Subject: Hydraulic sheet metal folder, 3 m

We build machines for duct, cabinet and roofing workshops. Our customers fold long panels by hand-loaded machines that are too weak for 4 mm sheet, and they ask us for a hydraulic sheet metal folder. We expect to build 60 a year.

It must fold mild steel up to 4 mm thick (400 MPa) over a full 3,000 mm sheet, to any angle up to 120° from flat. It must also fold box sides, with inside lengths from 260 mm to 2.5 m in steps of 10 mm. The gap for the sheet should open by at least 70 mm. The operator enters the size at a panel, and the machine then sets the sheet's edge anywhere from 30 to 1,100 mm behind the bend. A full fold, from closing on the sheet to letting it go, may take 35 s.

Workshops won't accept a light curtain, so the gap may close at no more than the 10 mm/s slow speed of the press standards, and only while the operator keeps it closing. Guards at the ends must meet ISO 13857. We want an emergency stop at the controls and at each end.

The sheet should lie 850 to 1,100 mm above the workshop floor. The machine travels on its own skid, at most 4.4 m long, 3.3 m deep and 1.9 m high with loose pieces packed apart, and 5.5 t with everything, oil included. The supply is 380 V three-phase without neutral, fused at 25 A.

Our works are steel fabricators with a machine shop. We can weld, stress-relieve and machine a whole beam, but we have no foundry, and there will be no moulds or press tools made for this machine.

# The design

**What the sheet asks for**

I make the bed 3200 long, so a 3000 sheet has 100 to spare at each end, and I size everything for a full bed. Bending 4 mm steel takes 400 × 4² × 3200 / 4 = 5.1 kNm. Lifting the folding beam adds about 1.5 kNm by my estimate, and with friction I call the need 8 kNm. The folding rail is 80 wide, so it pushes on the sheet with about 5.1 / 0.08 = 64 kN. The sheet pries on the clamp with more than that: I estimate up to 113 kN at the nose.

**Turning about the edge of the bed**

The folding beam must turn about the bend line itself, or it drags along the sheet. Nothing can stand on that line within the sheet's length, so the pivots sit beyond its ends: 70 mm pins in bronze bushes, in 40 mm head plates.

A cylinder under the middle of the beam would load it kindly, but it would stand where the operator stands. I put one at each end, behind the beam, on a 200 mm crank between two arms. The crank's effective arm is 85 mm at rest and 71 mm at 135°, the worst point. Two 80 mm bores at 170 bar push with 171 kN, which gives 171 × 0.071 = 12 kNm there. Bores of 63 would give 7.5 kNm, which is too little.

The beam turns 135°, so a 120° bend has 15° in hand for springback. It is a 30 mm plate stiffened by a 200 × 100 tube. It will still bow, so its hardened rail stands on eleven screws that crown it. The rail runs 0.5 mm from the bed. The plate below stays 6 mm clear, so its back needs no machining.

**Holding the sheet down**

I could press the clamp straight down with a cylinder at each end, but then the ends need guides and something to keep them level. A beam that pivots behind the bend line keeps its own ends together by its stiffness in twist. The cylinders stand under its tails and push up, so the full piston area clamps. Two 100 mm bores give 133 kN each. With arms of 195 and 355, taken from the axis of the pivot's housing, that is 2 × 133 × 195 / 355 = 146 kN at the nose; the pivot's own offset adds a little. Bores of 80 would give 94 kN.

The beam is a welded box of 30 and 40 mm plate with an 80 mm seat bar at its foot. Loaded along its length and held at its ends, it bends. I therefore have the seat milled while the beam is jacked up by 3.9 mm, my estimate of what clamping beam and bed give at full force. Under that force the nose then presses evenly.

Thick sheet at a steep angle needs the nose further back. Each pivot is an eccentric of 7 mm throw, set by a lever over 36° either way: 2 × 7 × sin 36° = 8.2 mm, from 3 to 11.2 behind the line. Spherical bearings let the operator set one end at a time.

**Boxes**

A one-piece nose can't enter a box. Tapped holes at a fixed pitch would allow only certain lengths. I use twenty separate fingers, 50 to 200 wide, on T-nuts in one long slot, so they slide to any place. Together they fill the 3200, and they combine to every length from 230 to 2970 in steps of 10. The wider ones have a 70 mm neck over a flared foot, which reaches under a box's return flange. They are milled from 42CrMo4, hardened and ground.

**Setting the edge**

The gauge runs under the table slats, away from the sheet. Two screws would have to be kept in step. One ball screw in the middle, with profile rails 870 mm to each side, does without that. The stops reach from 25 to 1250 mm. At 200 mm/s the whole way takes 1225 / 200 = 6 s.

At 25 mm the stops come under the fingers. Each is therefore a sprung arm lying below table level, with only a 20 mm head standing 8 mm proud. The fingers press the heads down into slots in the bed. The carriages have wipers against scale.

**Closing slowly**

A regulator lets 4.5 L/min into the clamping cylinders: 4.77 mm/s. The nose swings on a radius of 373 against an arm of 199, so it moves at up to 4.77 × 373 / 199 = 8.9 mm/s along its arc, of which 8.4 is straight down as it meets the sheet. With 5 L/min it would reach 9.9, which leaves no room for a regulator that runs a little fast. It closes only while a pedal is held. It halts with at least 25 mm over the sheet, until the pedal has been let go and pressed again. A pilot check holds the clamp and a counterbalance valve the fold. Each cylinder has a hose-burst valve in the port whose oil carries a raised beam.

The pump gives 22 L/min. Closing takes 10 s, the whole 135° fold 10 s, the return 7 s and opening 2 s. The tank takes 100 L, or 4.5 minutes of flow.

**Making sixty a year**

With no foundry, the heavy pieces are profile-cut S355 plate, welded, stress-relieved and only then machined. Faces and bores that must agree are cut in one setting: the folding rail's seat with the pivots, the finger seat with the cheeks' bores. Closed boxes get vent holes for the furnace. Pins are turned, hardened where they run, and ground. Table and skid are sawn tube. Covers are 2 mm sheet, laser-cut and bent, which needs no tool of its own; the guards' square holes are punched with a stock 10 mm square tool on the turret press.

I buy the motor, pump, valves, hoses, seals, ball screw, rails, servo and switchgear. As the supply has no neutral, a small transformer makes 220 V for the controls.

**Putting it together**

The frame goes on the skid first, then the lower rail and the clamping cylinders. The folding beam is hung with its cylinders already on it, and its end play is shimmed. The power unit slides in from behind, followed by gauge beams, table, crossbar, cabinet, side covers and slats. The clamping beam is lowered in with its fingers on, and eccentrics and tail pins are pushed in from outside. Console, guards and the other covers come last, then trial folds to set the crowning.

**Against the brief**

- 4 mm over 3000 mm: met on paper, 12 kNm against 8 and 146 kN against 113; trial folds must confirm the friction and prying.
- 120° bends: met, with 135° of swing.
- Boxes from 260 mm to 2.5 m in steps of 10: met, 230 to 2970.
- Opening of 70 mm: met, 80 or more even under the cambered middle.
- Edge from 30 to 1100 mm, set from the panel: met, 25 to 1250.
- 35 s: met, 29 s, plus the second press of the pedal.
- 10 mm/s, held: the speed is met on paper, at 8.9; it is still to be tested, with each regulator timed. Holding is missed: the pedal has a single contact, read by an ordinary controller, and if that sticks the clamp closes on after the foot has gone. The pedal needs a second contact, more cores in its cable, and a safety relay that cuts the clamp's valve.
- ISO 13857: missed. The guards' 10 mm square holes need 25 mm to moving parts, and the arms stay 44 away. But the guards end 95 mm below the bed, and the ends of the rising beam can be reached over them, so taller guards are needed. Off the skid the guards are 870 high, and the beam's ends rise to 1333. How high the guards must be, and how far back past the levers, has to be worked out from the standard's distances for reaching over and round, and also how they travel within 1.9 m.
- Emergency stops: met in number and place, one on the desk and one inside each guard, but missed in their circuit. They form a single channel with no safety relay, so one stuck contact could keep the machine moving; they need a second channel and a safety relay that watches both, at the cost of two more cores to each button and of more room in the cabinet, whose rails are full. The relay's place and wiring have to be worked out, with larger cables to the desk and the right end, which have too few cores left.
- Sheet height: met, 965 mm off the skid. On it the bed is at 1115, too high to work at.
- Size on the skid: met, 4000 × 2980 × 1690, with desk and pedals, which stand free, packed apart.
- 5.5 t: I planned 4.1 t, and adding up the pieces gives about 4.7 t. Both pass; to be weighed.
- 25 A: met in running, at 18 A; the pump motor starts direct on line, and whether the fuses bear that is to be tested.
- No castings or special tools of our own: met.

A short part in the middle puts most of the clamping force on one finger, and the three narrow fingers have one screw each, so alone they may be used only at half pressure. I can't leave that to memory, as a snapped screw could throw its finger: half pressure must be the machine's rule, and full pressure may come only when a longer part is entered at the panel for that job. How long has to be worked out, and so has a valve that the controller can switch between the two pressures, as the reducing valve is set by hand.

Some weak spots I accept. The camber is right only at full clamping force. The fold has one speed. A bend taken to the full 135° springs back a few degrees short, because the 45° fingers leave no room to overbend.

Four changes named above are still to be worked out: the taller guards, the second channel of the stops with its safety relay, the pedal's second contact with its own, and the switched clamping pressure. The model doesn't have them yet, and I won't release the machine until they are made.

design.py (build123d, millimetres) builds the pieces and their assembly, and ends with product, the parts list, where each made piece names the folder of its shop programs. Its other words: bodies: what moves as one, the first standing still; joins: how the copies of a body hold; joints: a tree, each at 0 in the pose drawn; after: joints that move first; holds_by: the pair that keeps a setting, or hand, or load; stops: copies that meet at the end of a range; loops: pins that close a linkage; couples: gears, screws, belts and cables; followers: pushed along until they touch; springs: their two ends; order: each copy with the way it comes from, and how far; show: about six seconds of the product at work; beside: lies by the product; in_place: wound, tied or threaded where it sits; yearly: how many are made in a year; spec: the ratings, loads, sizes and flows of such a product; drives: what moves each axis; tools: tool points with their payload; unit: two parts of one bought reducer or screw; harnesses: wires and cables with their ends, holds and runs, cut to length; fills: oil, gas, sand, potting or vacuum in a vessel, not drawn. Part 1 of 10:

FILE: design.py
"""Hydraulic swing-beam sheet folder, 3200 working length, on its transport skid.

x runs along the beams, y = 0 is the bend line with the operator at +y, z = 0 is the floor.
Of two like copies the first is at the left (-x) end.
"""
import math

from build123d import *


def sin(degrees):
    return math.sin(math.radians(degrees))


def cos(degrees):
    return math.cos(math.radians(degrees))


def tan(degrees):
    return math.tan(math.radians(degrees))


def polar(radius, degrees, z=0):
    return (radius * cos(degrees), radius * sin(degrees), z)


def spaced(count, pitch, middle=0):
    return [middle + (k - (count - 1) / 2) * pitch for k in range(count)]


def mid(span):
    return (span[0] + span[1]) / 2


def wide(span):
    return span[1] - span[0]


# ---- Main sizes
WORK = 3200  # working length
BED = 1115  # top of the lower rail and the table
FOLD_RANGE = 135
CLAMP_TRAVEL, CLAMP_SWING = 49, 14.6  # of the cylinders and of the beam; the cambered nose opens 80 or more at every notch
CLAMP_HALT = 21  # the shutting cylinders halt so far short of their end: the nose stands 25 or more over the thickest sheet
GAUGE_WORK, GAUGE_RANGE = (25, 1250), (22, 1255)  # stop faces behind the bend line, and with overtravel
GAUGE_AT = 965
ENDS = (-1, 1)
SHEET = 2  # covers, guards and cabinet
RUN = 0.06  # running clearance, off the shaft
PRESS, CLOSE_IN = 0.09, 0.07  # interference of a bush; its bore is turned over by what it closes as it is pressed in
SNUG = 0.02  # of a bought bearing or bush: tight in its seat, and free on its shaft
PLUG_L, PLUG_RIBS, PLUG_GRIP = 12, (-4, -7, -10), 0.04  # a tube plug's ribs are 0.5 proud as sold; they are drawn as pressed in
CLEAR = {3: 3.4, 4: 4.5, 5: 5.5, 6: 6.6, 8: 9, 10: 11, 12: 13.5, 16: 17.5, 20: 22}  # ISO 273 medium
SINK = {6: (11, 6.5), 8: (15, 8.5), 10: (18, 10.5), 12: (20, 13), 20: (33, 21)}  # counterbores for ISO 4762: diameter, depth
G18, G14, G38, G12, G34 = 9.73, 13.16, 16.66, 20.96, 26.44  # ISO 228 major diameters
RIVET_NUT = {8: (11, 20), 10: (13, 24)}  # in the walls of tubes: hole and length
CLINCH = {4: (5.4, 7.9), 5: (6.4, 8.7)}  # nuts in sheet: hole and body
VENT = 12  # in every closed weldment, for the stress-relief furnace
NIPPLE, GREASE_WAY, GREASE_GROOVE = (10, 8), 5, (5, 1)  # M10 x 1 and its depth; the drillings behind it; a bush's groove, wide and deep


# ---- Transport skid
SKID_TUBE = (100, 50, 4)
SKID_TOP, SKID_BOSS, SKID_BOSS_BEVEL = 150, (25, 22), 3
RUNNER_Y, RUNNER_L = (-600, 50), 4000  # under the side plates
TABLE_RUNNER_Y, TABLE_RUNNER_L = -1855, 3800
BEARER_X, BEARER_Y = (-1815, 1745), (-2120, 130)
MID_BEARER_X, MID_BEARER_L = -80, 180  # a short one under the table runner

# ---- Frame; spans in x are those of the right end
SIDE_X, SIDE_Y, SIDE_TOP = (1765, 1795), (-615, 150), 1045
SIDE_HOLES = [(-548, z) for z in (572, 540, 247)]  # spare M12
SIDE_BEVEL = 8  # weld preparation under the head plate
EDGE_HOLES = (319, 784)  # spare M8 in the rear edge
HEAD_X = (1755, 1795)
HEAD_OUTLINE = ((-675, SIDE_TOP), (150, SIDE_TOP), (150, 1170), (-15, 1322), (-570, 1322), (-675, 1262))
LIFT_Y, LIFT_THREAD = (-470, -130), (24, 48)  # for DIN 580 eye bolts in the head plates, each side of the centre of mass
BLIND = {3: 10, 4: 11, 5: 12, 6: 14, 8: 20, 10: 24, 12: 30}  # depth of a blind tapped hole
PAD, PAD_HOLES = (70, 120, 20), (-30, 30)
PAD_Y = (-560, 70)
PAD_X = SIDE_X[1] + PAD[0] / 2
CYLINDER_X = 1690  # plane of both cylinders of an end
WEB_X = (1595, 1615)
SHELF_X, SHELF_Y, SHELF_T = 1430, -635, 25  # inner and rear edge
TOP_SHELF_Z, TOP_SHELF_FRONT, LOW_SHELF_Z = 830, -300, 270  # undersides
POCKET_Z = (LOW_SHELF_Z + SHELF_T, TOP_SHELF_Z)
HOSE_WINDOWS = ((-445, 520, 190, 170), (-440, 755, 110, 90))  # y, z, width, height
WEB_VENT = (-120, 900)
PIVOT_POST_X, PIVOT_POST_Y, PIVOT_POST_R = (WEB_X[1], 1655), (-430, -200), 56  # it stands on the top shelf and laps the web
PIVOT_POST_BACK, PIVOT_POST_HEEL = (1020, 1275), (-375, 905)  # ends of its rear edge; below, it is cut back for a hose
HOME_SENSOR = (-77, 1000)  # y, z of its face, 1.5 behind the right inner arm at rest; it zeroes the fold's encoder
STRIP = (25, 6)
STRIP_X = (SHELF_X + STRIP[0] / 2, SIDE_X[0] - STRIP[0] / 2)
BARREL_LEAN = 4  # of a clamping cylinder, to the rear at the top shelf, with the nose set right back
STAND_PANEL_Y, STAND_PANEL_GAP, STAND_SCREW_Z = SIDE_Y[0] - BARREL_LEAN, 3, (312, 813)
NOTCH_X, NOTCH_TOP = (1570, 1645), 380
TIE, TIE_Y = (80, 80, 5), (-575, -110)
FOLD_ANCHOR, CLAMP_ANCHOR = (-414, 354), (-550, 680)  # y, z of the cylinders' base pins
ANCHOR_PIN, ANCHOR_BOSS, EYE_W = 45, 80, 50
ANCHOR_BOSS_L, ANCHOR_HEAD = CYLINDER_X - EYE_W / 2 - 1 - WEB_X[1], 16
KEEPER, KEEPER_HOLES, KEEPER_DROP = (80, 25, 6), (-25, 25), 29  # DIN 15058 style; its middle below the pin's axis

# ---- Lower beam
FRONT_Y, FRONT_Z, TONGUE_TOP = (-32, -7), (480, 1052), 680
DECK_Y, DECK_Z, DECK_HALF = (-280, -2), (FRONT_Z[1], 1075), 1605
RAIL_SEAT = 1070  # the shoulder behind it takes the thrust of the fold
BRACE_T, BRACE_ANGLE, BRACE_TOP_Y = 12, 26, -271  # the slanted rear plate; its lean from upright
BRACE_FOOT = DECK_Z[0] - (FRONT_Y[0] - BRACE_TOP_Y) / tan(BRACE_ANGLE)
RIB_T = 12
GAUGE_BEAM_X = (-870, 0, 870)
SEAT, SEAT_Z, SEAT_REAR, SEAT_STEP = (150, 15), 851, -330, 5
SEAT_SCREWS, SEAT_SCREW_Y = (-62, 62), -295
LOWER_RAIL_Y, LOWER_RAIL_EYES = (-180, 0), ((-1070, -90), (1070, -90))  # M12 for lifting
SLAT_PITCH = 290
SLAT_X, STOP_X = spaced(10, SLAT_PITCH), spaced(11, SLAT_PITCH)
STOP_SLOT, STOP_SLOT_END = (24, 26, 5), -16  # wide, deep, corner radius
LOWER_SCREWS = [(x, -90) for x in (-1545, *SLAT_X, 1545)]
SLAT_SCREW_Y = (-1845, -230)


# ---- Folding beam
FOLD_Y, FOLD_TOP = (6, 36), 1093  # its back stays as rolled and welded, and has room for its bow: 6 to the lower rail, 13 to the front plate
FOLD_END_Z, FOLD_MID_Z, FOLD_MID_HALF = 740, 500, 800  # lower edge
FOLD_RAIL, FOLD_RAIL_HEAD = (80, 75), 20  # an angle whose head lies over the plate; on so wide a rail 4 x 3200 takes 52 to 77 kN, and lifts the nose with 77 to 113
FOLD_RAIL_Y = 0.5  # its ground back, from the ground front of the lower rail
FOLD_SEAT, RAIL_FILLET = 32.5, 2  # y of the milled face that its leg is screwed to
FOLD_SCREW_X, FOLD_SCREW_Z, FOLD_SCREW_HOLE, FOLD_SCREW = spaced(16, 200), 1065, 16, (12, 70)  # the holes let the rail rise or sink by 2
LEDGE, LEDGE_TOP = (40, 25), 1035
CROWN_X, CROWN_Y, CROWN_SCREW = spaced(11, 310), 60, (12, 50)  # the rail stands on these; they set its height and crown it, 0.4 in the middle for 4 x 3200
FOLD_TUBE, FOLD_TUBE_Z = (200, 100, 6), 880
BEAM_EYE, FOLD_EYES, CLAMP_EYES = 20, [(x, 770) for x in (-900, 900)], [(x, 500) for x in (-900, 900)]  # M20 for hoist rings
ARM_T, ARM_OFFSET = 30, 44  # each side of the cylinders' plane
FOLD_HALF = CYLINDER_X - ARM_OFFSET - ARM_T / 2
HUB_R, LUG_R = 70, 48
CRANK, CRANK_ANGLE = 200, 9  # behind the plumb line at rest
CRANK_AT = (-CRANK * sin(CRANK_ANGLE), BED - CRANK * cos(CRANK_ANGLE))
SPACER, SPACER_Y, SPACER_Z = (40, 260), 35, 890
PIVOT_PIN, PIVOT_BUSH, PIVOT_FLAT, THRUST_FLANGE = 70, 85, 32, 110
PIVOT_SEAT, END_PLAY = (116, 1.5), 0.5  # spot face for the bush's flange
PIVOT_SHIM = (70.2, 90, 3)  # a pack of 0 to 6 at each end, chosen at assembly for the end play
PIVOT_X = (FOLD_HALF + 2, HEAD_X[1] + 2)
PIVOT_STUB = (10, 12)  # for the encoder's coupling
CRANK_FLAT, FLAT_W = 20.5, 16
PIVOT_SCREW, CRANK_SCREW, TAIL_SCREW, ROD_SCREW = 12, 10, 8, 6  # set screws

# ---- Cylinders; z from the base pin
FOLD_TUBE_D, FOLD_BARREL = (80, 100), 571.8  # bore and outside; base pin to the gland's face
CLAMP_TUBE, CLAMP_BARREL = (100, 120), 265
ROD, EYE_R, EYE_BUSH, EYE_BEVEL = 45, 40, 55, 8
CAP_Z, BARREL_BEVEL = (40, 52, 82), 7  # underside, shoulder, floor; weld preparation. The long spigot keeps the base port's boss 15 clear of that seam
FINE, RELIEF = 2, (4, 1.5)  # pitch of the cylinders' threads; width and depth of the relief behind each
PISTON_L, PISTON_STUB, PISTON_HUB, PISTON_FLATS, PISTON_GAP = 50, 12, 50, 46, 0.5
PISTON_THREAD, PISTON_SEAT, PISTON_RING, PISTON_RING_Z = 30, (32, 18), 3, 42  # the rod's spigot is sealed by an O-ring
PISTON_SEAL, WEAR_RING, WEAR_RING_Z = (7.75, 6.3), (1.5, 9.7), (15, 37.3)  # wall and width: ISO 7425-1, and guide tape
PISTON_SEAL_Z = (PISTON_STUB + PISTON_L - PISTON_SEAL[1]) / 2
GLAND_Z, GLAND_THREAD = (-15, -37, -55, -70), 5  # ends of flange, thread, land and nose; the thread's size over the bore
GLAND_RING_Z, GLAND_RING, BACKUP_T = -48, 4, 1.5
GLAND_PINS, SPRING_RECESS = (6, 8, 8), 2  # for a pin spanner: diameter, depth, and distance from the rim
ROD_SEAL, ROD_SEAL_Z = (55, 7), -30  # ISO 5597
WIPER, WIPER_Z = (53, 5, 49), -10  # ISO 6195 A: the groove's diameter and width, and the bore above it
ROD_RING, ROD_RING_Z, ROD_GAP = (1.5, 25), -64, 0.5  # guide tape
SEAL_SQUEEZE, SEAL_GRIP = 0.9, 0.3  # seals are drawn as sold, into what they press on: at the running lip, and in the groove
ROD_THREAD, ROD_FLATS = 36, (41, 6, 22)  # ISO 4395; across, and from the shoulder
ROD_EYE_L, ROD_EYE_SHANK, ROD_EYE_THREAD, ROD_EYE_SCREW_Z = 80, (56, 30), 46, -64
PORT_BOSS, PORT_SINK, PORT_WAY, PORT_THREAD = (28, 20), 2.5, 8, 15
SEAL_T, SEAL_LIP, PORT_SEAL = 2, 0.8, {G18: (10.4, 15.9), G14: (13.7, 20.6), G38: (17.3, 23.8), G12: (21.5, 28.6), G34: (27, 34.9)}  # a ring on the face of each port: bore and outside
LOCK_NUT_T, FITTING_FLATS = 6, {G38: 22, G12: 27, G34: 32}
BURST_VALVE_L = 36  # screwed straight into the port that carries a raised beam; it shuts if the hose fails
FOLD_PINS = math.dist(FOLD_ANCHOR, CRANK_AT)
FOLD_TILT = math.degrees(math.atan2(CRANK_AT[0] - FOLD_ANCHOR[0], CRANK_AT[1] - FOLD_ANCHOR[1]))
FOLD_ROD, FOLD_THREAD, FOLD_STROKE = 469, 38, 369.3  # between its shoulders; for the whole fold
CLAMP_ROD, CLAMP_THREAD = 284, 83
SPRING_D, SPRING_WIRE, SPRING_TURNS = 72, 10, 11
SPRING_Z = (CLAMP_ANCHOR[1] + CLAMP_BARREL - SPRING_RECESS, 1157)
SPRING_SEAT, SPRING_PILOT, FLAG_T, FLAG_W, FLAG_FOOT, FLAG_GAP = (80, 12), 8, 3, 12, 18, 4
CLEVIS, CLEVIS_Z, CLEVIS_SLOT, CLEVIS_BEVEL = (95, 80), (1190, 1325), (46, 1232), 18
CLEVIS_FILLET = 6  # at the foot of its slot
TAIL, TAIL_PIN, TAIL_BUSH, TAIL_FLAT, TAIL_SCREW_X = (CLAMP_ANCHOR[0], 1283), 40, 44, 18.5, 34
OPEN_SENSOR, OPEN_SENSOR_BODY, OPEN_SENSOR_HOLES = (-650, 1085), (18, 18, 34), (-11, 0)
GAP_SENSOR_LAG = 8  # it falls off once the clevis's edge has risen so far past its axis
GAP_SENSOR, GAP_SENSOR_BODY, GAP_SENSOR_NOSE = (-532, CLEVIS_Z[0] - CLAMP_HALT - GAP_SENSOR_LAG), (52, 30, 14), 15  # y, z of its face, which the clevis covers until the halt; from there to its end
GAP_SENSOR_HOLES, GAP_SENSOR_SEAT = ((30, -10), (30, 10)), 9

# ---- Clamping beam. Its front slopes at 45 degrees: s runs up the slope from the nose, n into the beam.
NOSE_Y = -3
SLOPE_N, SLOPE_S, SLOPE_BEVEL = (24, 54), (435, 604), 12  # weld preparation for seat bar and crest
SEAT_BAR_N, SEAT_BAR_S, SEAT_BAR_LAND = (30, 110), (240, SLOPE_S[0]), 3  # the thick foot of the slope, which carries the fingers; behind the land its underside is level
FINGER_SEAT = (415, 50)  # machined after welding: up to s, where a shoulder lines the fingers up and takes their thrust, and down to n
T_SLOT, T_SLOT_S = (22, 38, 16, 38), 312  # DIN 650-22: throat, width and height of the head room, and depth. The fingers slide to any place along it
T_NUT, T_NUT_L = (21.6, 35, 14, 28), 44  # DIN 508 M20 x 22, long: neck, width and height of the head, and whole height
CAMBER = 3.9  # the free beam's nose hangs so much lower in the middle, so that the clamp's whole 146 kN press evenly, 46 N/mm; it is drawn clamped
CREST_ANGLE, CREST_W, CREST_END_W, CREST_MID_HALF = 60, 188, 8, 1183  # the steeper plate on top
CHEEK_T = 40
CLAMP_HALF = CYLINDER_X - CHEEK_T / 2
BACK_Y, BACK_FOOT, BACK_END_FOOT, BACK_MID_HALF = (-466, -426), 1294, 1352, 1420
BELLY_T, END_BELLY_W = 30, 60
BELLY_HALF = CLAMP_HALF - END_BELLY_W  # seat bar and belly stop short of the cheeks, and the T-nuts go in there
BELLY, END_BELLY = (336, SEAT_BAR_N[1], 15), (363, 80, 32)  # undersides of the box and of its solid ends, which pass over the pivot posts: s and n of the front edge, and slope
CLAMP_RIB_X = spaced(6, (2 * BELLY_HALF - RIB_T) / 5)
CHEEK_TOP, CHEEK_TOP_R, CHEEK_HUB_R, TAIL_R = (-400, 1435), 122, 95, 45
CHEEK_FRONT, TAIL_HEEL_Y = ((-150, 1290), (-150, 1225), (-230, 1162)), -490
CHEEK_BOSS = (150, 40)
FINGERS = {  # width, and how far the neck stands off centre; narrow ones have none. Together they make up every box from 230, in steps of 10
    "Wide finger": (200, 0), "Middle finger": (180, 0), "Right finger": (160, 20), "Left finger": (160, -20),
    "Narrow finger 80": (80, None), "Narrow finger 70": (70, None), "Narrow finger 50": (50, None)}
FINGER_ROW = (["Wide finger"] * 2 + ["Right finger", "Left finger"] * 4 + ["Middle finger"] * 2 + ["Wide finger"] * 2 + ["Middle finger"] * 2
              + ["Narrow finger 80", "Narrow finger 70", "Narrow finger 50", "Wide finger"])
FINGER_WIDTHS, FINGER_GAP = [FINGERS[kind][0] for kind in FINGER_ROW], 0.5
FINGER_X = [(sum(FINGER_WIDTHS[:k]) - sum(FINGER_WIDTHS[k + 1:])) / 2 for k in range(len(FINGER_ROW))]
FINGER_NECK, FINGER_TOE, FINGER_NECK_R = 70, (20, 36), 20  # the foot flares from the neck to the whole width, and reaches under a box's return flange: its length at the tips and at the neck
FINGER_LEAN, FINGER_FLARE = 30, (230, 275)  # each flank leans out so far up to the first s, and meets the tail's side at the second
FINGER_LAND, FINGER_NOSE_R, FINGER_ANKLE, FINGER_ANKLE_T = 12, 1, (35, 57), 22
FINGER_KNEE, FINGER_T, FINGER_STEP, FINGER_FILLET = 145, 60, SEAT_BAR_S[0] - 8, 5  # it is thickest from the knee to the step under the seat bar
FINGER_TAPER, FINGER_HEEL = (335, SLOPE_N[0]), 2  # the tail runs out flush with the beam's front; its heel is bevelled to clear the seat's corner
FINGER_SCREW, FINGER_SCREW_PITCH = (20, 65), 80  # far from the heel, so a pair is pulled with only 3 times the force on the nose; a short part puts up to 125 kN on one finger

# ---- Nose setting: an eccentric with a lever at each end
ECCENTRIC, THROW = (-355, 1255), 7  # sets the nose 3 to 11.2 back, which a sheet of 4 needs at 135 degrees
LEVER_ANGLE, INDEX_STEP = 36, 9  # forward of the plumb line, as drawn and at most
BEAM_PIVOT = (ECCENTRIC[0] + THROW * sin(LEVER_ANGLE), ECCENTRIC[1] - THROW * cos(LEVER_ANGLE))
JOURNAL, JOURNAL_BUSH, SPIGOT, SPIGOT_BUSH, SPIGOT_FILLET = 85, 90, 55, 60, 3  # borne each side of the cheek: of 206 kN, 88 go into the head plate and 118 into the post
BEAM_PIN, BEAM_BEARING, BEAM_BALL = 70, (105, 40), (92, 49)  # GE 70: diameter and width of its rings; it swivels, so one lever can be set at a time
BEARING_SHOULDER, SLEEVE = (95, 5), 100  # in the cheek: bore and width
BEARING_X = CLAMP_HALF + BEARING_SHOULDER[1] + BEAM_BEARING[1] / 2
SLEEVE_X = BEARING_X + BEAM_BALL[1] / 2
NECK, STUB, STUB_FLATS, CORNER_RELIEF = 50, 45, 25, 6  # the wide flats hold the loaded eccentric in its lever
CAP, CAP_SCREW, CAP_CIRCLE, CAP_ANGLES = (120, 20), 6, 104, (45, 135, 225, 315)
LEVER_X, LEVER_HEAD, LEVER_W = (1843, 1863), 100, 46
INDEX_R, GRIP_R, GRIP = 210, 320, (25, 120)
QUADRANT, QUADRANT_ARC, QUADRANT_SCREWS = (50, 25), 92, (-46, 46)
INDEX_PIN, INDEX_PULL, KNOB = 10, 12, (48, 18)
INDEX_BODY, INDEX_GROOVE = 20, 6  # the plunger's nose runs in a groove, whose ends stop the lever
COLLAR = (70, 12)

ELBOW = (30, 22)  # reach and height of its stud for the hose
HOSE_D, HOSE_END = 17, (9.5, 58)  # EN 857 2SC DN10; thread and length of a hose end


# ---- Table
LEG, LEG_X, LEG_Y, LEG_Z = (100, 50, 4), 1550, -1853, (228, DECK_Z[1])
POST_X, POST_FOOT = (-1447, -1347), 232  # two more beside the left leg
LEG_PLATE_T, LEG_CAP_T, FOOT_BASE = 12, 4, 105
REAR_MEMBER, REAR_MEMBER_Y = (50, 100, 4), -1845
TAB, TAB_Z = (20, 8, 70), 1062
EDGE, EDGE_X, EDGE_Y = (35, 35, 2.5), 1582, (-1868, -182)  # the tubes under the side covers
SLAT = (120, 40, 3)
RAIL, RAIL_X, RAIL_Z = (50, 50, 3), 1575, 263  # the low rails from legs to frame
RAIL_END, RAIL_END_HOLES = (140, 10), (-50, 50)
INNER_RAIL_X, CROSS_RAIL_Y = -1368, -795  # they carry the cabinet
CABINET_PAD, CABINET_BOLT = (40, 50, 12), (8, 12)

# ---- Covers and guards
REAR_PANEL_HALF, REAR_PANEL_Z, REAR_PANEL_LIP = 1603, (638, 1118), 20
STIFFENER, STIFFENER_HALF = (20, 3), 1290  # an angle behind its lower edge, short of legs and posts
REAR_TOP_SCREWS, REAR_TOP_Z = spaced(5, 745), 1078
REAR_SIDE_SCREWS = [(e * 1578, z) for e in ENDS for z in (722, 1040)]
SIDE_COVER_X, SIDE_COVER_Y, SIDE_COVER_Z = (1520, 1613), (-1857, -182), (876, 1112)
SIDE_COVER_STEP, SIDE_COVER_NOSE = -659, 45  # forward of the step only a shallow edge runs on
COVER_STUD_Y = spaced(3, 600, -1120)
GUARD_Y, GUARD_Z, GUARD_LIP = (SIDE_Y[1], 860), (190, 1020), 30
GUARD_HOLE, GUARD_PITCH, GUARD_HOLES = 10, 20, (33, 39)  # square holes; ISO 13857 asks for 25 from them to what moves, and the folding arm stays 44 away
GUARD_SCREW_Z = spaced(4, 250, (GUARD_Z[0] + GUARD_Z[1]) / 2)
STAY, STAY_FOOT = 20, 50  # inside a guard's top and bottom edges
PIVOT_COVER_X, PIVOT_COVER_Y, PIVOT_COVER_Z, PIVOT_COVER_BEVEL = (HEAD_X[1], 1905), (-45, 92), (870, 1175), 30
PIVOT_COVER_SCREWS = ((110, 1062), (110, 1150))
COVER_EYE_X = 1850  # the encoder's lead enters the left cover's front here
STOP_BOX_AT, STOP_PLATE = (770, 953), (80, 90, 6)  # y, z: a stop station inside each guard, ahead of the beam's sweep
STOP_BOX, STOP_BOX_BASE, STOP_BOX_WALL, STOP_BOX_SCREWS, STOP_BOX_PLUG = (68, 53), 27, 2.5, ((-20, -27), (20, 27)), 18  # side and height
ENCODER_X, ENCODER_FOOT_SCREWS = 1829, ((72, BED - 14), (72, BED + 14))

GROMMET = (25, 19)  # hole and bore


# ---- Back gauge
GUIDE_BEAM, SCREW_BEAM, BEAM_Y, BEAM_Z = (50, 70, 5), (100, 40, 5), (-1812, -250), 861  # BEAM_Z: their undersides
WAY_PAD, WAY_PAD_T, WAY_SHOULDER = (40, 1510), 10, 3  # pads for the rails and the screw's blocks; they are milled with the foot when the beam is welded and relieved
BEAM_FOOT = (150, 70, BEAM_Z - SEAT_Z)
HANGER, HANGER_TOP = (110, 8), 1065
HANGER_SCREWS = [(u, v) for u in (-40, 40) for v in (-22, 22)]  # about the rear member's middle
GUIDE_Z, GUIDE_W, GUIDE_L, GUIDE_PITCH = BEAM_Z + GUIDE_BEAM[1] + WAY_PAD_T, 20, 1450, 60  # profile rail 20
CARRIAGE_L, CARRIAGE_H, CARRIAGE_HOLES = 77.5, 30, [(u, v) for u in (-26.5, 26.5) for v in (-20, 20)]
CARRIAGE_Y = (0, -140)  # from the crossbar's middle
STOP_REACH = 315  # crossbar's middle to the stop faces
BAR_Y = -GAUGE_AT - STOP_REACH
GUIDE_ENDS = (CARRIAGE_Y[1] - GAUGE_RANGE[1] - STOP_REACH - CARRIAGE_L / 2, -GAUGE_RANGE[0] - STOP_REACH + CARRIAGE_L / 2)
GUIDE_Y = (GUIDE_ENDS[0] + GUIDE_ENDS[1]) / 2
GUIDE_SCREWS = spaced(24, GUIDE_PITCH)
SADDLE, SADDLE_Y, BAR_BOLT_X = (140, 15), (-180, 40), (-45, 45)
BAR, BAR_HALF, BAR_SLOTS = 80, 1480, (-20, 20)  # profile 80 x 80, slot 8
BAR_Z = GUIDE_Z + CARRIAGE_H + SADDLE[1]
SLOT_LIP, SLOT_DEEP = 4.5, 12.2
NUT_STRIP, NUT_STRIP_END = (14, 6), 8  # tapped flat bar that fits under the slots' lips, and its length beyond the last hole
HOLDER, HOLDER_FORK, HOLDER_FLOOR, HOLDER_TONGUE = (30, 90, 31), 12.4, 13, (8, 4)  # its tongue lies in the crossbar's front slot, and its screw in the rear one
STOP_HEAD, STOP_HEAD_R, STOP_SPIGOT, STOP_SPIGOT_FIT = 20, 5, (6, 8), 0.03  # the hardened button that the sheet meets; its spigot is ground so much over
STOP_RISE, STOP_SINK = 8, 1  # a head over the table; under 40 of flange the fingers press it down into the rail's slot, by up to so many degrees
STOP_PIN, STOP_PIN_Z, STOP_PIN_FIT = 6, 1089, 0.03  # reamed so much under in the holder, and over in the stop; it lies below the sheet, whose push holds the head up
STOP_W, STOP_HUB, STOP_HEEL, STOP_TIP = 12, 16, 12, 8  # the arm, which lies under the table's top; the length of the heel that it rests on, and of its tip beyond the head's axis
STOP_KNEE, STOP_SOLE, STOP_TOP = 150, (4, 7), 16  # from the knee on it runs in the rail's slot; over the pin: its sole at knee and tip, and its top
STOP_HEAD_Y, STOP_HEAD_H = STOP_REACH - STOP_HEAD / 2, BED + STOP_RISE - STOP_PIN_Z - STOP_TOP
STOP_SPRING, STOP_SPRING_Y, STOP_SPRING_SEAT = (8, 1, 14), 36, (8.5, 2)  # outside, wire and fitted length; its pockets' diameter, and the depth of the one in the stop
STOP_SPRING_TOP = STOP_PIN_Z - STOP_HUB / 2 + STOP_SPRING_SEAT[1]
STOP_BLOCK, BUFFER, BUFFER_STUD, BUFFER_X, BUFFER_Z = (62, 20, 25), (15, 8), (4, 10), (-12.5, 12.5), 17.5  # two buffers in each block meet the carriage's end
SCREW_Z, SCREW_Y = BEAM_Z + SCREW_BEAM[1] + WAY_PAD_T + 34, (-1635, -275)  # ball screw 25 x 10: axis, and ends of the thread; it runs at 1200 rpm, 0.6 of what its span allows
NUT_HOUSING, NUT_HOUSING_TOP = (66, 60), 120
NUT_HOLES = (0, 45, 135, 180, 225, 315)
FIXED_SCREW_Y, FREE_Y = [SCREW_Y[0] - 19.5 + v for v in (-9.5, 9.5)], SCREW_Y[1] + 6  # BK20 and BF20
SUPPORT_SCREW_X = (-35, 35)
BELT_PITCH, BELT_W, BELT_TEETH, MOTOR_TEETH, SCREW_TEETH, BELT_CENTRES = 5, 15, 90, 24, 36, 149.69  # HTD 5M
PULLEY_Y, SERVO_DROP, SERVO_PLATE_T = SCREW_Y[0] - 53, 15, 8
SERVO_AT = (math.sqrt(BELT_CENTRES ** 2 - SERVO_DROP ** 2), PULLEY_Y + SERVO_PLATE_T, SCREW_Z - SERVO_DROP)
SERVO_HOLES, SERVO_BOLT_R = (45, 135, 225, 315), 45
SERVO_SQUARE = spaced(2, SERVO_BOLT_R * math.sqrt(2))
FIXED_PAD_Y, FREE_PAD_Y = (PULLEY_Y, SCREW_Y[0] + 7), (FREE_Y - 18, FREE_Y + 18)
BELT_GUARD_X, BELT_GUARD_H, BELT_GUARD_LIP, BELT_GUARD_FOOT = (-42, 194), 84, 34, 26
BELT_GUARD_Y = PULLEY_Y - 2 - BELT_GUARD_LIP  # its back
BELT_GUARD_SCREWS = [(x, BELT_GUARD_Y - 16) for x in (-25, 25)]
CARRIAGE_NIPPLE = (20.5, -32, 14)  # in the side of an end cap, where a gun reaches it under the saddle
NUT_NIPPLE, SMALL_NIPPLE = (30, 22.5, -6), (6, 6)  # on the nut: radius, angle and level; M6 x 0.75 and its depth
KEY, KEY_Z, KEYWAY = (5, 20), -66, 3  # DIN 6885 A
LIMIT_X, LIMIT_GAP, LIMIT_SCREWS, LIMIT_SLOT = 60, 1.5, (-12, 12), 6  # sensors under the right saddle; they reach so far only on steel
LIMIT_T, LIMIT_DROP = 3, 30  # their bracket: its sheet, and its screws below its top
LIMIT_OUT, LIMIT_RISE = LIMIT_X - GUIDE_BEAM[0] / 2, CARRIAGE_H - LIMIT_GAP
HOME_SCREWS = [(HOME_SENSOR[0] - LIMIT_RISE - LIMIT_DROP, HOME_SENSOR[1] + v) for v in LIMIT_SCREWS]
LIMIT_Y = [edge - STOP_REACH - mid(pair) for edge, *pair in zip(SADDLE_Y, GAUGE_WORK[::-1], GAUGE_RANGE[::-1])]  # they switch halfway through the overtravel


# ---- Cabinet. u runs from its middle toward the rear of the machine, heights are from the floor, depths from its back.
CABINET_X, CABINET_Y, CABINET_W, CABINET_Z, CABINET_D = -1332, -1295, 880, (300, 860), 268
CABINET_LIP, CABINET_RIM = 30, 14
CABINET_BOLT_Y = (CABINET_Y - 392, CABINET_Y + 392)
PLATE_BOLT, PLATE_BOLT_COLLAR = (8, 16), (17.8, 1.5)  # ISO 7380-2
DOOR_D = (271, 291)
DOOR_SWING = 166  # until it meets the leg
HINGE_Z, HINGE_L, HINGE_OUT = (355, 782), 54, 8
HINGE_AT = (CABINET_W / 2 + HINGE_OUT, (CABINET_D + DOOR_D[0]) / 2)  # u, depth
HINGE_SCREWS = [(v, d) for v in (-16, 16) for d in (-13, 13)]  # from the pin
CLINCH_HOLE = CLINCH[5][0]
LOCK_AT, LOCK_L = (-390, 572), 25
CAM_REACH, CAM_W, CAM_T, CAM_RAMP = 38, 26, 6, (4.5, 10)  # the ramp: deep and wide
NAME_PLATE, NAME_PLATE_AT = (165, 70), (-322, 783)
ISOLATOR_AT, ISOLATOR_BODY, ISOLATOR_BASE = (757, 152), (46, 62), 20  # height and depth on the front wall; diameter and reach
ISOLATOR_POLES, ISOLATOR_SEAT = ((32, 11), (48, 11), (48, -11)), 14  # its terminals: from the wall, toward the door, and above and below the axis
CONDUIT, WIDE_CONDUIT, GAUGE_BUNDLE, MAINS_CORD = 14, 16.6, 15.4, 11.4  # outside diameters
VALVE_LEAD, SENSOR_LEAD, DESK_LEAD, PEDAL_LEAD, LIMIT_LEAD = 10.9, 7.6, 8.8, 5.7, 5.3
GLAND_PLAY, GLAND_ROWS, GLAND_DEPTHS = 0.5, (330, 366, 402), spaced(5, 34, 94)
GLAND_CATCH = (0.6, 1.2, 4)  # of a snap-in gland: its barbs beyond the hole, their arms' thickness, and the slits between them
FRONT_ENTRIES = [(-1, z, d) for z in GLAND_ROWS for d in GLAND_DEPTHS]  # wall, height and depth; in this wall the glands and blind grommets snap in
REAR_ENTRIES = [(1, 326, d) for d in spaced(2, 34, 102)]
ENTRIES = {  # those in use: the place, the gland and the diameter that it grips
    "valves": (FRONT_ENTRIES[5], "Valve cable gland-1", VALVE_LEAD), "motor": (FRONT_ENTRIES[2], "Wide conduit gland-1", WIDE_CONDUIT),
    "right": (FRONT_ENTRIES[1], "Sensor cable gland-1", SENSOR_LEAD), "left": (FRONT_ENTRIES[8], "Conduit gland-1", CONDUIT),
    "desk": (FRONT_ENTRIES[3], "Desk cable gland-1", DESK_LEAD), "pedals": (FRONT_ENTRIES[4], "Pedal cable gland-1", PEDAL_LEAD),
    "gauge": (REAR_ENTRIES[0], "Gauge cable gland-1", GAUGE_BUNDLE), "mains": (REAR_ENTRIES[1], "Mains gland-1", MAINS_CORD)}
ENTRY_THREAD = dict.fromkeys(FRONT_ENTRIES + REAR_ENTRIES, 20) | {ENTRIES[name][0]: 25 for name in ("motor", "gauge")}
PLATE, PLATE_Z, PLATE_D = (750, 480, 4), 593, 20  # mounting plate: size, height of its middle, depth of its face
PLATE_BOLTS = [(u, z) for u in (-362, 362) for z in (368, 818)]
DUCT = (25, 50)
DUCTS = {  # length, u, height, turn, and where its fingers are broken out for another duct: place and wall
    "Top duct": (746, 0, 768.5, 0, ((-353, -1), (206, -1))), "Middle duct": (696, 0, 555.5, 0, ((213.5, 1),)), "Bottom duct": (746, 0, 417.5, 0, ((353, 1),)),
    "Front duct": (326, -360.5, 593, 90, ((-30, -1),)), "Rear duct": (326, 360.5, 593, 90, ((-37.5, 1),)), "Short duct": (188, 213.5, 662, 90, ())}
SLOT_W, SLOT_PITCH, DUCT_WINDOW, DUCT_SCREW_SLOT = 7.5, 12.5, 40, 8
FAN, LACING = (17, 20), 110  # how far the wires of one slot spread at a unit and at the terminals; pitch of the breakouts in a duct
TOP_RAIL, LOW_RAIL = ((-347, 199), 686), ((-345, 25), 488)  # span and height
POLE, TERMINAL_W, POWER_TERMINAL_W = 18, 6.2, 8.2
STARTER_W, CONTROLLER_PITCH, SERIAL_AT, SERIAL_PLUG = 45, 7.8, (-71, -6, 68), (3, 3.8, 9, 11)  # a plug: poles, pitch, width and height
BREAKERS = {"Pump breaker": (3, -312), "Servo breaker": (3, -258), "Transformer breaker": (2, -213), "Control breaker": (1, -186)}  # poles and u
CONTACTOR_U, CONTROLLER_U, RELAY_U = -154.5, -47.5, spaced(7, 22, 114)
TERMINAL_ROW = ["Earth terminal"] * 2 + ["Power terminal"] * 3 + ["Terminal"] * 46 + ["Power terminal"] * 3 + ["Earth terminal"] * 2
TERMINAL_WIDTHS = [POWER_TERMINAL_W if kind == "Power terminal" else TERMINAL_W for kind in TERMINAL_ROW]
TERMINAL_U = [mid(LOW_RAIL[0]) + (sum(TERMINAL_WIDTHS[:k]) - sum(TERMINAL_WIDTHS[k + 1:])) / 2 for k in range(len(TERMINAL_ROW))]
DRIVE_AT, TRANSFORMER_AT, SUPPLY_AT = (280, 660), (82, 488), (230, 488)
DRIVE, DRIVE_CONTROL, DRIVE_ENCODER, DRIVE_EARTH, ENCODER_PLUG = (75, 160, 180), (22, -33), (22, -72), (-25, -68), (19, 12, 30)
DRIVE_PLUGS = {"supply": ((-24, 60), (2, 7.5, 11, 14)), "mains": ((-20, 34), (3, 7.5, 14, 14)), "link": ((-20, -2), (5, 7.5, 14, 14)), "motor": ((-20, -41), (4, 7.5, 14, 14))}
TRANSFORMER_STRIP = (-2, 8.2)  # middle and pitch of its terminals
DRIVE_SCREWS, TRANSFORMER_SCREWS, SUPPLY_SCREWS = ((0, -85), (0, 85)), [(u, v) for u in (-40, 40) for v in (-42, 42)], ((-84, -40), (84, 40))


# ---- Power unit
TANK_X, TANK_Y, TANK_Z, TANK_T = (-600, 650), (-600, -160), (280, 538), 4
TANK_FOOT, TANK_BOLT_X = (80, 10), (TANK_X[0] - 22, TANK_X[1] + 22)
RIM, RIM_T, GASKET_T, LID_T = 25, 8, 2, 10
LID_TOP = TANK_Z[1] + RIM_T + GASKET_T + LID_T
LID_BOLTS = [(x, y) for x in spaced(6, 255, mid(TANK_X)) for y in (TANK_Y[0] - 13, TANK_Y[1] + 13)]
LEVEL_BOLTS = spaced(2, 127)
BAFFLE_X, LEVEL_AT, DRAIN_AT, BREATHER_AT = -200, (-300, 445), (-380, 302), (-520, -230)
HATCH_X, HATCH_Z, HATCH_OPENING, HATCH_D = (-460, 0), 412, 160, 220  # a clean-out cover each side of the baffle; the strainer is changed through the second
HATCH_RING_T, HATCH_T, HATCH_BOLTS = 12, 8, [polar(95, a) for a in range(0, 360, 60)]
PUMP_AT, BELL_L = (59, -400, 718), 156  # the pump's flange; from there to the motor's
PUMP_PORT, PUMP_HALF, PUMP_BOLTS, PUMP_SHAFT, PUMP_KEY = (-15.9, -56), 42, (-53.2, 53.2), 15.88, 4  # SAE A
MOTOR_BOLTS = (45, 135, 225, 315)  # IEC 132 B5, on 265
MOTOR_GLAND = (158, -217)
BELL_BOLTS = [(u, z) for u in (-118, 118) for z in (62, 108)]
SUCTION_FOOT = 400
SUCTION_THREADS = (18, 26)  # for the strainer, and for the pump and its sealing nut
SUCTION_L = PUMP_AT[2] - PUMP_HALF + 14 - SUCTION_FOOT
MANIFOLD_AT, MANIFOLD_X, MANIFOLD_W, MANIFOLD_H = (-335, -400), (-95, 135), 90, 100
MANIFOLD_BOLTS = ((-86, -32), (-86, 32), (115, -25))  # from above, clear of galleries and valves
FOLD_STATION, CLAMP_STATION, PUMP_STATION = -55, 0, 55
VALVE_PORTS = {"P": (1.25, -10.4), "A": (-7.55, 0), "T": (1.25, 10.4), "B": (9.95, 0)}  # ISO 4401-03
VALVE_BOLTS = ((-20.25, 15.5), (20.25, 16.25), (20.25, -16.25), (-20.25, -15.5))
SANDWICH_H, VALVE_SEAT = 40, 30
VALVE_STUD, SLEEVE_NUT = (5, 200), (8.5, 15)  # of the clamp's five valves
VALVE_RING, VALVE_RING_SEAT = (9.25, 1.78), (12.5, 1.35)  # an O-ring under each port of each valve; its recess grips it, so that it stays in as the valve is set down
STACKS = {FOLD_STATION: 2, CLAMP_STATION: 5, PUMP_STATION: 2}  # valves on each station
RETURN_Z, PRESSURE_AT, LINE_Z, SENSE_Z, DIAL_X = 29.4, (24, 54), 78, 50, 112  # galleries and ports in the manifold
PORT_DEPTH = {G18: 12, G14: 17, G38: 17, G12: 20, 5: 14}  # of its tapped holes
DIAL_STUD, DIAL_SPIGOT, DIAL_WASHER = 11, (5, 2), (5.2, 9.5, 1.5)  # EN 837-1 G1/4 B: the stud seals with its end, on a washer that its spigot centres
ADAPTOR_L, ADAPTOR_SOCKET = 22, 11.5  # the gauge's neck stays 1 clear of its adaptor
UNION_L, SWIVEL_L, FILTER_INLET = 20, 24, 67  # from each stud's shoulder to the cone; from the filter's axis to its port
FILTER_X, FILTER_BOLTS = MANIFOLD_AT[0] + MANIFOLD_X[0] - UNION_L - SWIVEL_L - 2 * SEAL_T - FILTER_INLET, (-57.5, 57.5)
TEE_TILT, LONG_TEE = 22, 62  # so the hoses of one station pass those of the other
PUMP_ELBOW_TURN = 10  # from straight back toward the manifold; the pressure hose loops round, wider than the radius of 90 that it bears

# ---- Console
CONSOLE_AT, CONSOLE_BASE, CONSOLE_POST_Y = (700, 1150), (420, 460, 8), -40  # desk and pedals stand where the sheet is held, outside the beam's sweep
PEDALS_AT, PEDAL_PLATE = (-100, 800), (370, 180, 8)
PEDAL_SCREWS = [(u, v) for u in (-115, 115) for v in (-61, 61)]
PEDAL_W, PEDAL_L, PEDAL_H, PEDAL_PITCH, PEDAL_BASE_W, PEDAL_BASE_L, PEDAL_CABLE = 80, 110, 34, 150, 244, 134, 7
PEDAL_HINGE, PEDAL_SWING = (48, 26), 3.7
HOOD, HOOD_FOOT, HOOD_SCREWS = (300, 150, 130), 24, [(u, v) for u in (-165, 165) for v in (-55, 55)]  # over the pedals: inside width, length and height
DIVIDER_H = 110  # it parts the hood into two bays, each wide enough for one boot
DESK_Z, DESK_TILT, DESK_BOX = 1000, 40, (320, 280, 90)
DESK_SCREEN, DESK_STOP, DESK_BUTTONS, DESK_EARTH = (0, 40), (105, -92), ((-105, -92), (-50, -92)), (25, -110)
CONTACT_AT = (5, 14)  # from a button's axis to each of its two contact blocks, and along a block to its terminals
SCREEN_SCREWS = [(u, v) for u in (-102.5, 102.5) for v in (-60, 60)]
DESK_SCREWS = [(e, v) for e in ENDS for v in (-100, 100)]


# ---- Wiring and hoses
MOUNT = (25, 6)  # a tie mount's base and height
EARTH_COLLAR, EARTH_STUD, EARTH_WASHER, LUG_T = (12, 3), (6, 12), (6.4, 11, 0.7), 1  # a ring terminal lies between collar and washer
GUARD_EYE, GUARD_GROMMET = (169, 900), (14, 10)  # y, z: the leads of a pivot cover pass the guard here
SHELF_EYE, SHELF_EYE_D = (1755, -596), 12  # x, y: the sensors' leads pass the top shelf here
SPLICES = {"+24V": 570, "0V": 660}  # heights at which their supply branches, under the shelf
HOSE_CLAMP, HOSE_PITCH = (30, 53, 27), 29  # DIN 3015-3
HOSE_CLAMP_X, HOSE_CLAMP_Y = (60, 620), (-576, -229)


X, Y, Z = Vector(1, 0, 0), Vector(0, 1, 0), Vector(0, 0, 1)
LOW, HIGH = (Align.CENTER, Align.CENTER, Align.MIN), (Align.CENTER, Align.CENTER, Align.MAX)


def facing(point, way, across=None):
    """The place at a point whose z runs along way and whose x runs along across."""
    return Location(Plane(origin=point, z_dir=way, x_dir=across))


def block(xs, ys, zs, mode=Mode.ADD):
    """A box between three spans, in the part that is being built."""
    with Locations((mid(xs), mid(ys), mid(zs))):
        Box(abs(wide(xs)), abs(wide(ys)), abs(wide(zs)), mode=mode)


def boss(points, way, d, length, mode=Mode.ADD):
    """Cylinders that start at the points and run along way."""
    with Locations(*[facing(p, way) for p in points]):
        Cylinder(d / 2, length, align=LOW, mode=mode)


def drill(points, way, d, depth):
    boss(points, way, d, depth, Mode.SUBTRACT)


def counterbore(points, way, screw, depth):
    drill(points, way, CLEAR[screw], depth)
    drill(points, way, *SINK[screw])


def grease_way(mouth, way, length, out=None):
    """The thread for a nipple and the drilling behind it; out: the way of a cross hole near its end."""
    drill([mouth], way, *NIPPLE)
    drill([mouth], way, GREASE_WAY, length + 4 * (out is not None))
    if out is not None:
        drill([Vector(mouth) + way * length], out, GREASE_WAY - 1, 60)


def outline(*corners):
    with BuildSketch() as shape:
        Polygon(*corners, align=None)
    return shape.sketch


def hexagon(flats):
    with BuildSketch() as shape:
        RegularPolygon(flats / 2, 6, major_radius=False)
    return shape.sketch


def hollow(width, height, wall):
    """Section of a cold-formed tube, EN 10219."""
    with BuildSketch() as shape:
        RectangleRounded(width, height, 2 * wall)
        RectangleRounded(width - 2 * wall, height - 2 * wall, wall, mode=Mode.SUBTRACT)
    return shape.sketch


def folded(corners, t):
    """Section of a bent sheet: the corners of one face, with the metal to their left; the inner radius is t."""
    face = [Vector(c) for c in corners]
    ways = [(b - a).normalized() for a, b in zip(face, face[1:])]
    sides = [Z.cross(w) for w in ways]
    back = [p + (a + b) * (t / (1 + a.dot(b))) for p, a, b in zip(face, sides[:1] + sides, sides + sides[-1:])]
    with BuildSketch() as shape:
        Polygon(*face, *back[::-1], align=None)
        for p, q, a, b in zip(face[1:], back[1:], ways, ways[1:]):
            outer, inner = (p, q) if a.cross(b).Z > 0 else (q, p)
            fillet(shape.vertices().sort_by_distance(outer)[0], 2 * t)
            fillet(shape.vertices().sort_by_distance(inner)[0], t)
    return shape.sketch


def channel(width, depth, t):
    """Section of a sheet with a flange up each edge."""
    return folded([(-width / 2, depth), (-width / 2, 0), (width / 2, 0), (width / 2, depth)], t)


def lathe(*corners):
    """Half section (radius, z) of a turned piece."""
    return Plane.XZ * outline(*corners)


def groove(radius, root, z, width):
    """Corners of a square groove in a turned face, upward from z."""
    return [(radius, z), (root, z), (root, z + width), (radius, z + width)]


def shaft(d, z0, z1, edge=1.5):
    """Half section of a plain pin with a lead-in at each end."""
    return lathe((0, z0), (d / 2 - edge, z0), (d / 2, z0 + edge), (d / 2, z1 - edge), (d / 2 - edge, z1), (0, z1))


# ---- Standard parts
def make_cap_screw(d, length):  # ISO 4762
    head, key = {3: (5.5, 2.5), 4: (7, 3), 5: (8.5, 4), 6: (10, 5), 8: (13, 6), 10: (16, 8), 12: (18, 10), 20: (30, 17)}[d]
    with BuildPart() as screw:
        Cylinder(head / 2, d, align=LOW)
        Cylinder(d / 2, length, align=HIGH)
        extrude(Plane.XY.offset(d) * hexagon(key), -0.55 * d, mode=Mode.SUBTRACT)
    return screw.part

def make_hex_bolt(d, length):  # ISO 4017
    flats, head = {6: (10, 4), 8: (13, 5.3), 10: (16, 6.4), 12: (18, 7.5)}[d]
    with BuildPart() as bolt:
        extrude(hexagon(flats), head)
        Cylinder(d / 2, length, align=HIGH)
    return bolt.part


def make_button_screw(d, length):  # ISO 7380
    head, key = {4: (7.6, 2.5), 5: (9.5, 3), 6: (10.5, 4), 8: (14, 5)}[d]
    with BuildPart() as screw:
        with BuildSketch(Plane.XZ):
            with BuildLine():
                Polyline((0.38 * d, 0.55 * d), (0, 0.55 * d), (0, -length), (d / 2, -length), (d / 2, 0), (head / 2, 0), (head / 2, 0.08 * d))
                RadiusArc((0.38 * d, 0.55 * d), (head / 2, 0.08 * d), 0.65 * head)
            make_face()
        revolve(axis=Axis.Z)
        extrude(Plane.XY.offset(0.55 * d) * hexagon(key), -0.35 * d, mode=Mode.SUBTRACT)
    return screw.part


def make_pan_screw(d, length):  # ISO 7045
    head, high = {3: (5.6, 2.4), 4: (8, 3.1)}[d]
    with BuildPart() as screw:
        Cylinder(head / 2, high, align=LOW)
        fillet(screw.edges().sort_by(Axis.Z)[-1], 0.5 * high)
        Cylinder(d / 2, length, align=HIGH)
        with Locations((0, 0, high)):
            with PolarLocations(0, 2, 0, 180):
                Box(d, 0.2 * d, high, mode=Mode.SUBTRACT)
    return screw.part


def make_set_screw(d, length):  # ISO 4026
    with BuildPart() as screw:
        revolve(shaft(d, -length, 0, 0.08 * d), Axis.Z)
        extrude(hexagon(d / 2), -0.4 * d, mode=Mode.SUBTRACT)
    return screw.part


def make_plate_bolt():
    with BuildPart() as screw:
        add(make_button_screw(*PLATE_BOLT))
        Cylinder(PLATE_BOLT_COLLAR[0] / 2, PLATE_BOLT_COLLAR[1], align=LOW)
    return screw.part


def make_flange_bolt(d, length):  # DIN 6921
    flats, head, flange, rim = {8: (13, 8.1, 18, 1.2), 12: (16, 11.5, 26.6, 1.8)}[d]
    with BuildPart() as bolt:
        revolve(lathe((0, -length), (d / 2, -length), (d / 2, 0), (flange / 2, 0), (flange / 2, rim), (d / 2, 2.5 * rim), (0, 2.5 * rim)), Axis.Z)
        extrude(hexagon(flats), head)
    return bolt.part


def make_nut(d):  # ISO 4032
    flats, high = {6: (10, 5.2), 8: (13, 6.8), 10: (16, 8.4), 12: (18, 10.8), 16: (24, 14.8)}[d]
    with BuildPart() as nut:
        extrude(hexagon(flats), high)
        Hole(d / 2)
    return nut.part


def make_thin_nut(d):  # ISO 4035
    with BuildPart() as nut:
        extrude(hexagon({16: 24, 36: 55}[d]), d / 2)
        Hole(d / 2)
    return nut.part


def make_stud(d, length):  # self-clinching, flush head
    with BuildPart() as stud:
        Cylinder(d / 2, length, align=LOW)
    return stud.part


def make_clinch_nut(d):  # self-clinching
    hole, body = CLINCH[d]
    with BuildPart() as nut:
        Cylinder(body / 2, 2, align=LOW)
        Cylinder(hole / 2, 0.9, align=HIGH)
        Hole(d / 2)
    return nut.part


def make_rivet_nut(d):
    hole, length = RIVET_NUT[d]
    with BuildPart() as nut:
        Cylinder(hole / 2, length, align=HIGH)
        CounterBoreHole(d / 2, CLEAR[d] / 2, length / 2)
    return nut.part


def make_tube_plug(section):  # z = 0 on the tube's end
    width, height, wall = section
    with BuildPart() as plug:
        with BuildSketch():
            RectangleRounded(width, height, 2 * wall)
        extrude(amount=4)
        chamfer(plug.edges().group_by(Axis.Z)[-1], 1.5)
        extrude(hollow(width - 3 * wall, height - 3 * wall, 2), -PLUG_L)
        with BuildSketch(*[Plane.XY.offset(z) for z in PLUG_RIBS]):
            RectangleRounded(width + 2 * (PLUG_GRIP - wall), height + 2 * (PLUG_GRIP - wall), wall + PLUG_GRIP)
            RectangleRounded(width - 3 * wall - 4, height - 3 * wall - 4, 2, mode=Mode.SUBTRACT)
        extrude(amount=0.8)
    return plug.part


def make_o_ring(bore, cord):
    with BuildPart() as ring:
        Torus((bore + cord) / 2, cord / 2)
    return ring.part


def make_ring(bore, outside, length):  # seals and spacers that are sold as plain rings
    with BuildPart() as ring:
        Cylinder(outside / 2, length, align=LOW)
        Hole(bore / 2)
    return ring.part


def make_split_ring(bore, outside, length):  # guide rings and back-up rings, cut at 45 degrees
    with BuildPart() as ring:
        Cylinder(outside / 2, length, align=LOW)
        Hole(bore / 2)
        with Locations(Location((outside / 2, 0, length / 2), (45, 0, 0))):
            Box(outside / 2, 1, 3 * length, mode=Mode.SUBTRACT)
    return ring.part


def make_wrapped_bush(bore, seat, length):  # ISO 3547, as pressed in
    with BuildPart() as ring:
        Cylinder((seat + SNUG) / 2, length, align=LOW)
        chamfer(ring.edges().filter_by(GeomType.CIRCLE), 0.6)
        Hole((bore + SNUG) / 2)
    return ring.part


def make_nipple(d=NIPPLE[0]):  # DIN 71412 A
    with BuildPart() as nipple:
        revolve(lathe((0, -5.5), (d / 2, -5.5), (d / 2, 3), (2.5, 3), (2.5, 6), (3.25, 7), (3.25, 8), (1.6, 10.5), (0, 10.5)), Axis.Z)
        extrude(hexagon(d + 1), 3)
        drill([(0, 0, 3)], -Z, 2.5, 9)
    return nipple.part


# ---- Skid
def make_runner():
    with BuildPart() as tube:
        extrude(Plane.YZ * hollow(*SKID_TUBE), RUNNER_L / 2, both=True)
        drill([(e * PAD_X, PAD_Y[0] + PAD_HOLES[0] - RUNNER_Y[0], SKID_TUBE[1] / 2) for e in ENDS], -Z, SKID_BOSS[0], 2 * SKID_TUBE[2])
    return tube.part


def make_skid_boss():  # M12, let in; the weld fills its bevel and is dressed flush
    with BuildPart() as ring:
        Cylinder(SKID_BOSS[0] / 2, SKID_BOSS[1], align=HIGH)
        chamfer(ring.edges().sort_by(Axis.Z)[-1], SKID_BOSS_BEVEL)
        Hole(6)
    return ring.part


def make_table_runner():
    with BuildPart() as tube:
        extrude(Plane.YZ * hollow(*SKID_TUBE), TABLE_RUNNER_L / 2, both=True)
    return tube.part


def make_bearer(length=wide(BEARER_Y)):
    with BuildPart() as tube:
        extrude(Plane.XZ * hollow(SKID_TUBE[1], SKID_TUBE[0], SKID_TUBE[2]), length / 2, both=True)
    return tube.part


def make_middle_bearer():
    return make_bearer(MID_BEARER_L)


# ---- Frame. Upright plates are drawn in the machine's y and z, with their thickness about z = 0.
def make_side_plate():
    t = wide(SIDE_X)
    with BuildPart() as plate:
        block(SIDE_Y, (SKID_TOP, SIDE_TOP), (-t / 2, t / 2))
        chamfer(plate.edges().filter_by(Axis.X).group_by(Axis.Y)[-1], SIDE_BEVEL)
        drill([(y, z, t / 2) for y, z in SIDE_HOLES], -Z, 12, t)
        drill([(SIDE_Y[0], z, 0) for z in EDGE_HOLES], X, 8, BLIND[8])
        drill([(SIDE_Y[1], z, 0) for z in GUARD_SCREW_Z], -X, 8, BLIND[8])
    return plate.part


HEAD_TOP, TAIL_WINDOW = HEAD_OUTLINE[3][1], TAIL_PIN + 2  # the tail pin goes in through the window
HEAD_THREADS = (  # size, places, and the face that they enter: 1 is the outer one
    (CAP_SCREW, [Vector(ECCENTRIC) + polar(CAP_CIRCLE / 2, a) for a in CAP_ANGLES], 1),
    (10, [Vector(ECCENTRIC) + polar(INDEX_R, a - 90) for a in QUADRANT_SCREWS], 1),
    (6, [Vector(p) for p in (*PIVOT_COVER_SCREWS, *ENCODER_FOOT_SCREWS)], 1),
    (3, [Vector(OPEN_SENSOR) + (0, v) for v in OPEN_SENSOR_HOLES], -1),
    (4, [Vector(GAP_SENSOR) + hole for hole in GAP_SENSOR_HOLES], -1))


def make_right_head_plate():
    t = wide(HEAD_X)
    with BuildPart() as plate:
        extrude(outline(*HEAD_OUTLINE), t / 2, both=True)
        drill([(0, BED, t / 2)], -Z, PIVOT_BUSH, t)
        drill([(0, BED, -t / 2)], Z, *PIVOT_SEAT)
        drill([(*ECCENTRIC, t / 2)], -Z, JOURNAL_BUSH, t)
        drill([(*TAIL, t / 2)], -Z, TAIL_WINDOW, t)
        for d, places, face in HEAD_THREADS:
            drill([p + Z * (face * t / 2) for p in places], Z * -face, d, BLIND[d])
        drill([(y, HEAD_TOP, 0) for y in LIFT_Y], -Y, *LIFT_THREAD)
        drill([(SIDE_Y[1], BED, 0)], -X, *NIPPLE)  # grease way to the folding pivot
        drill([(SIDE_Y[1], BED, 0)], -X, NIPPLE[0] - 1, SIDE_Y[1])
    return plate.part
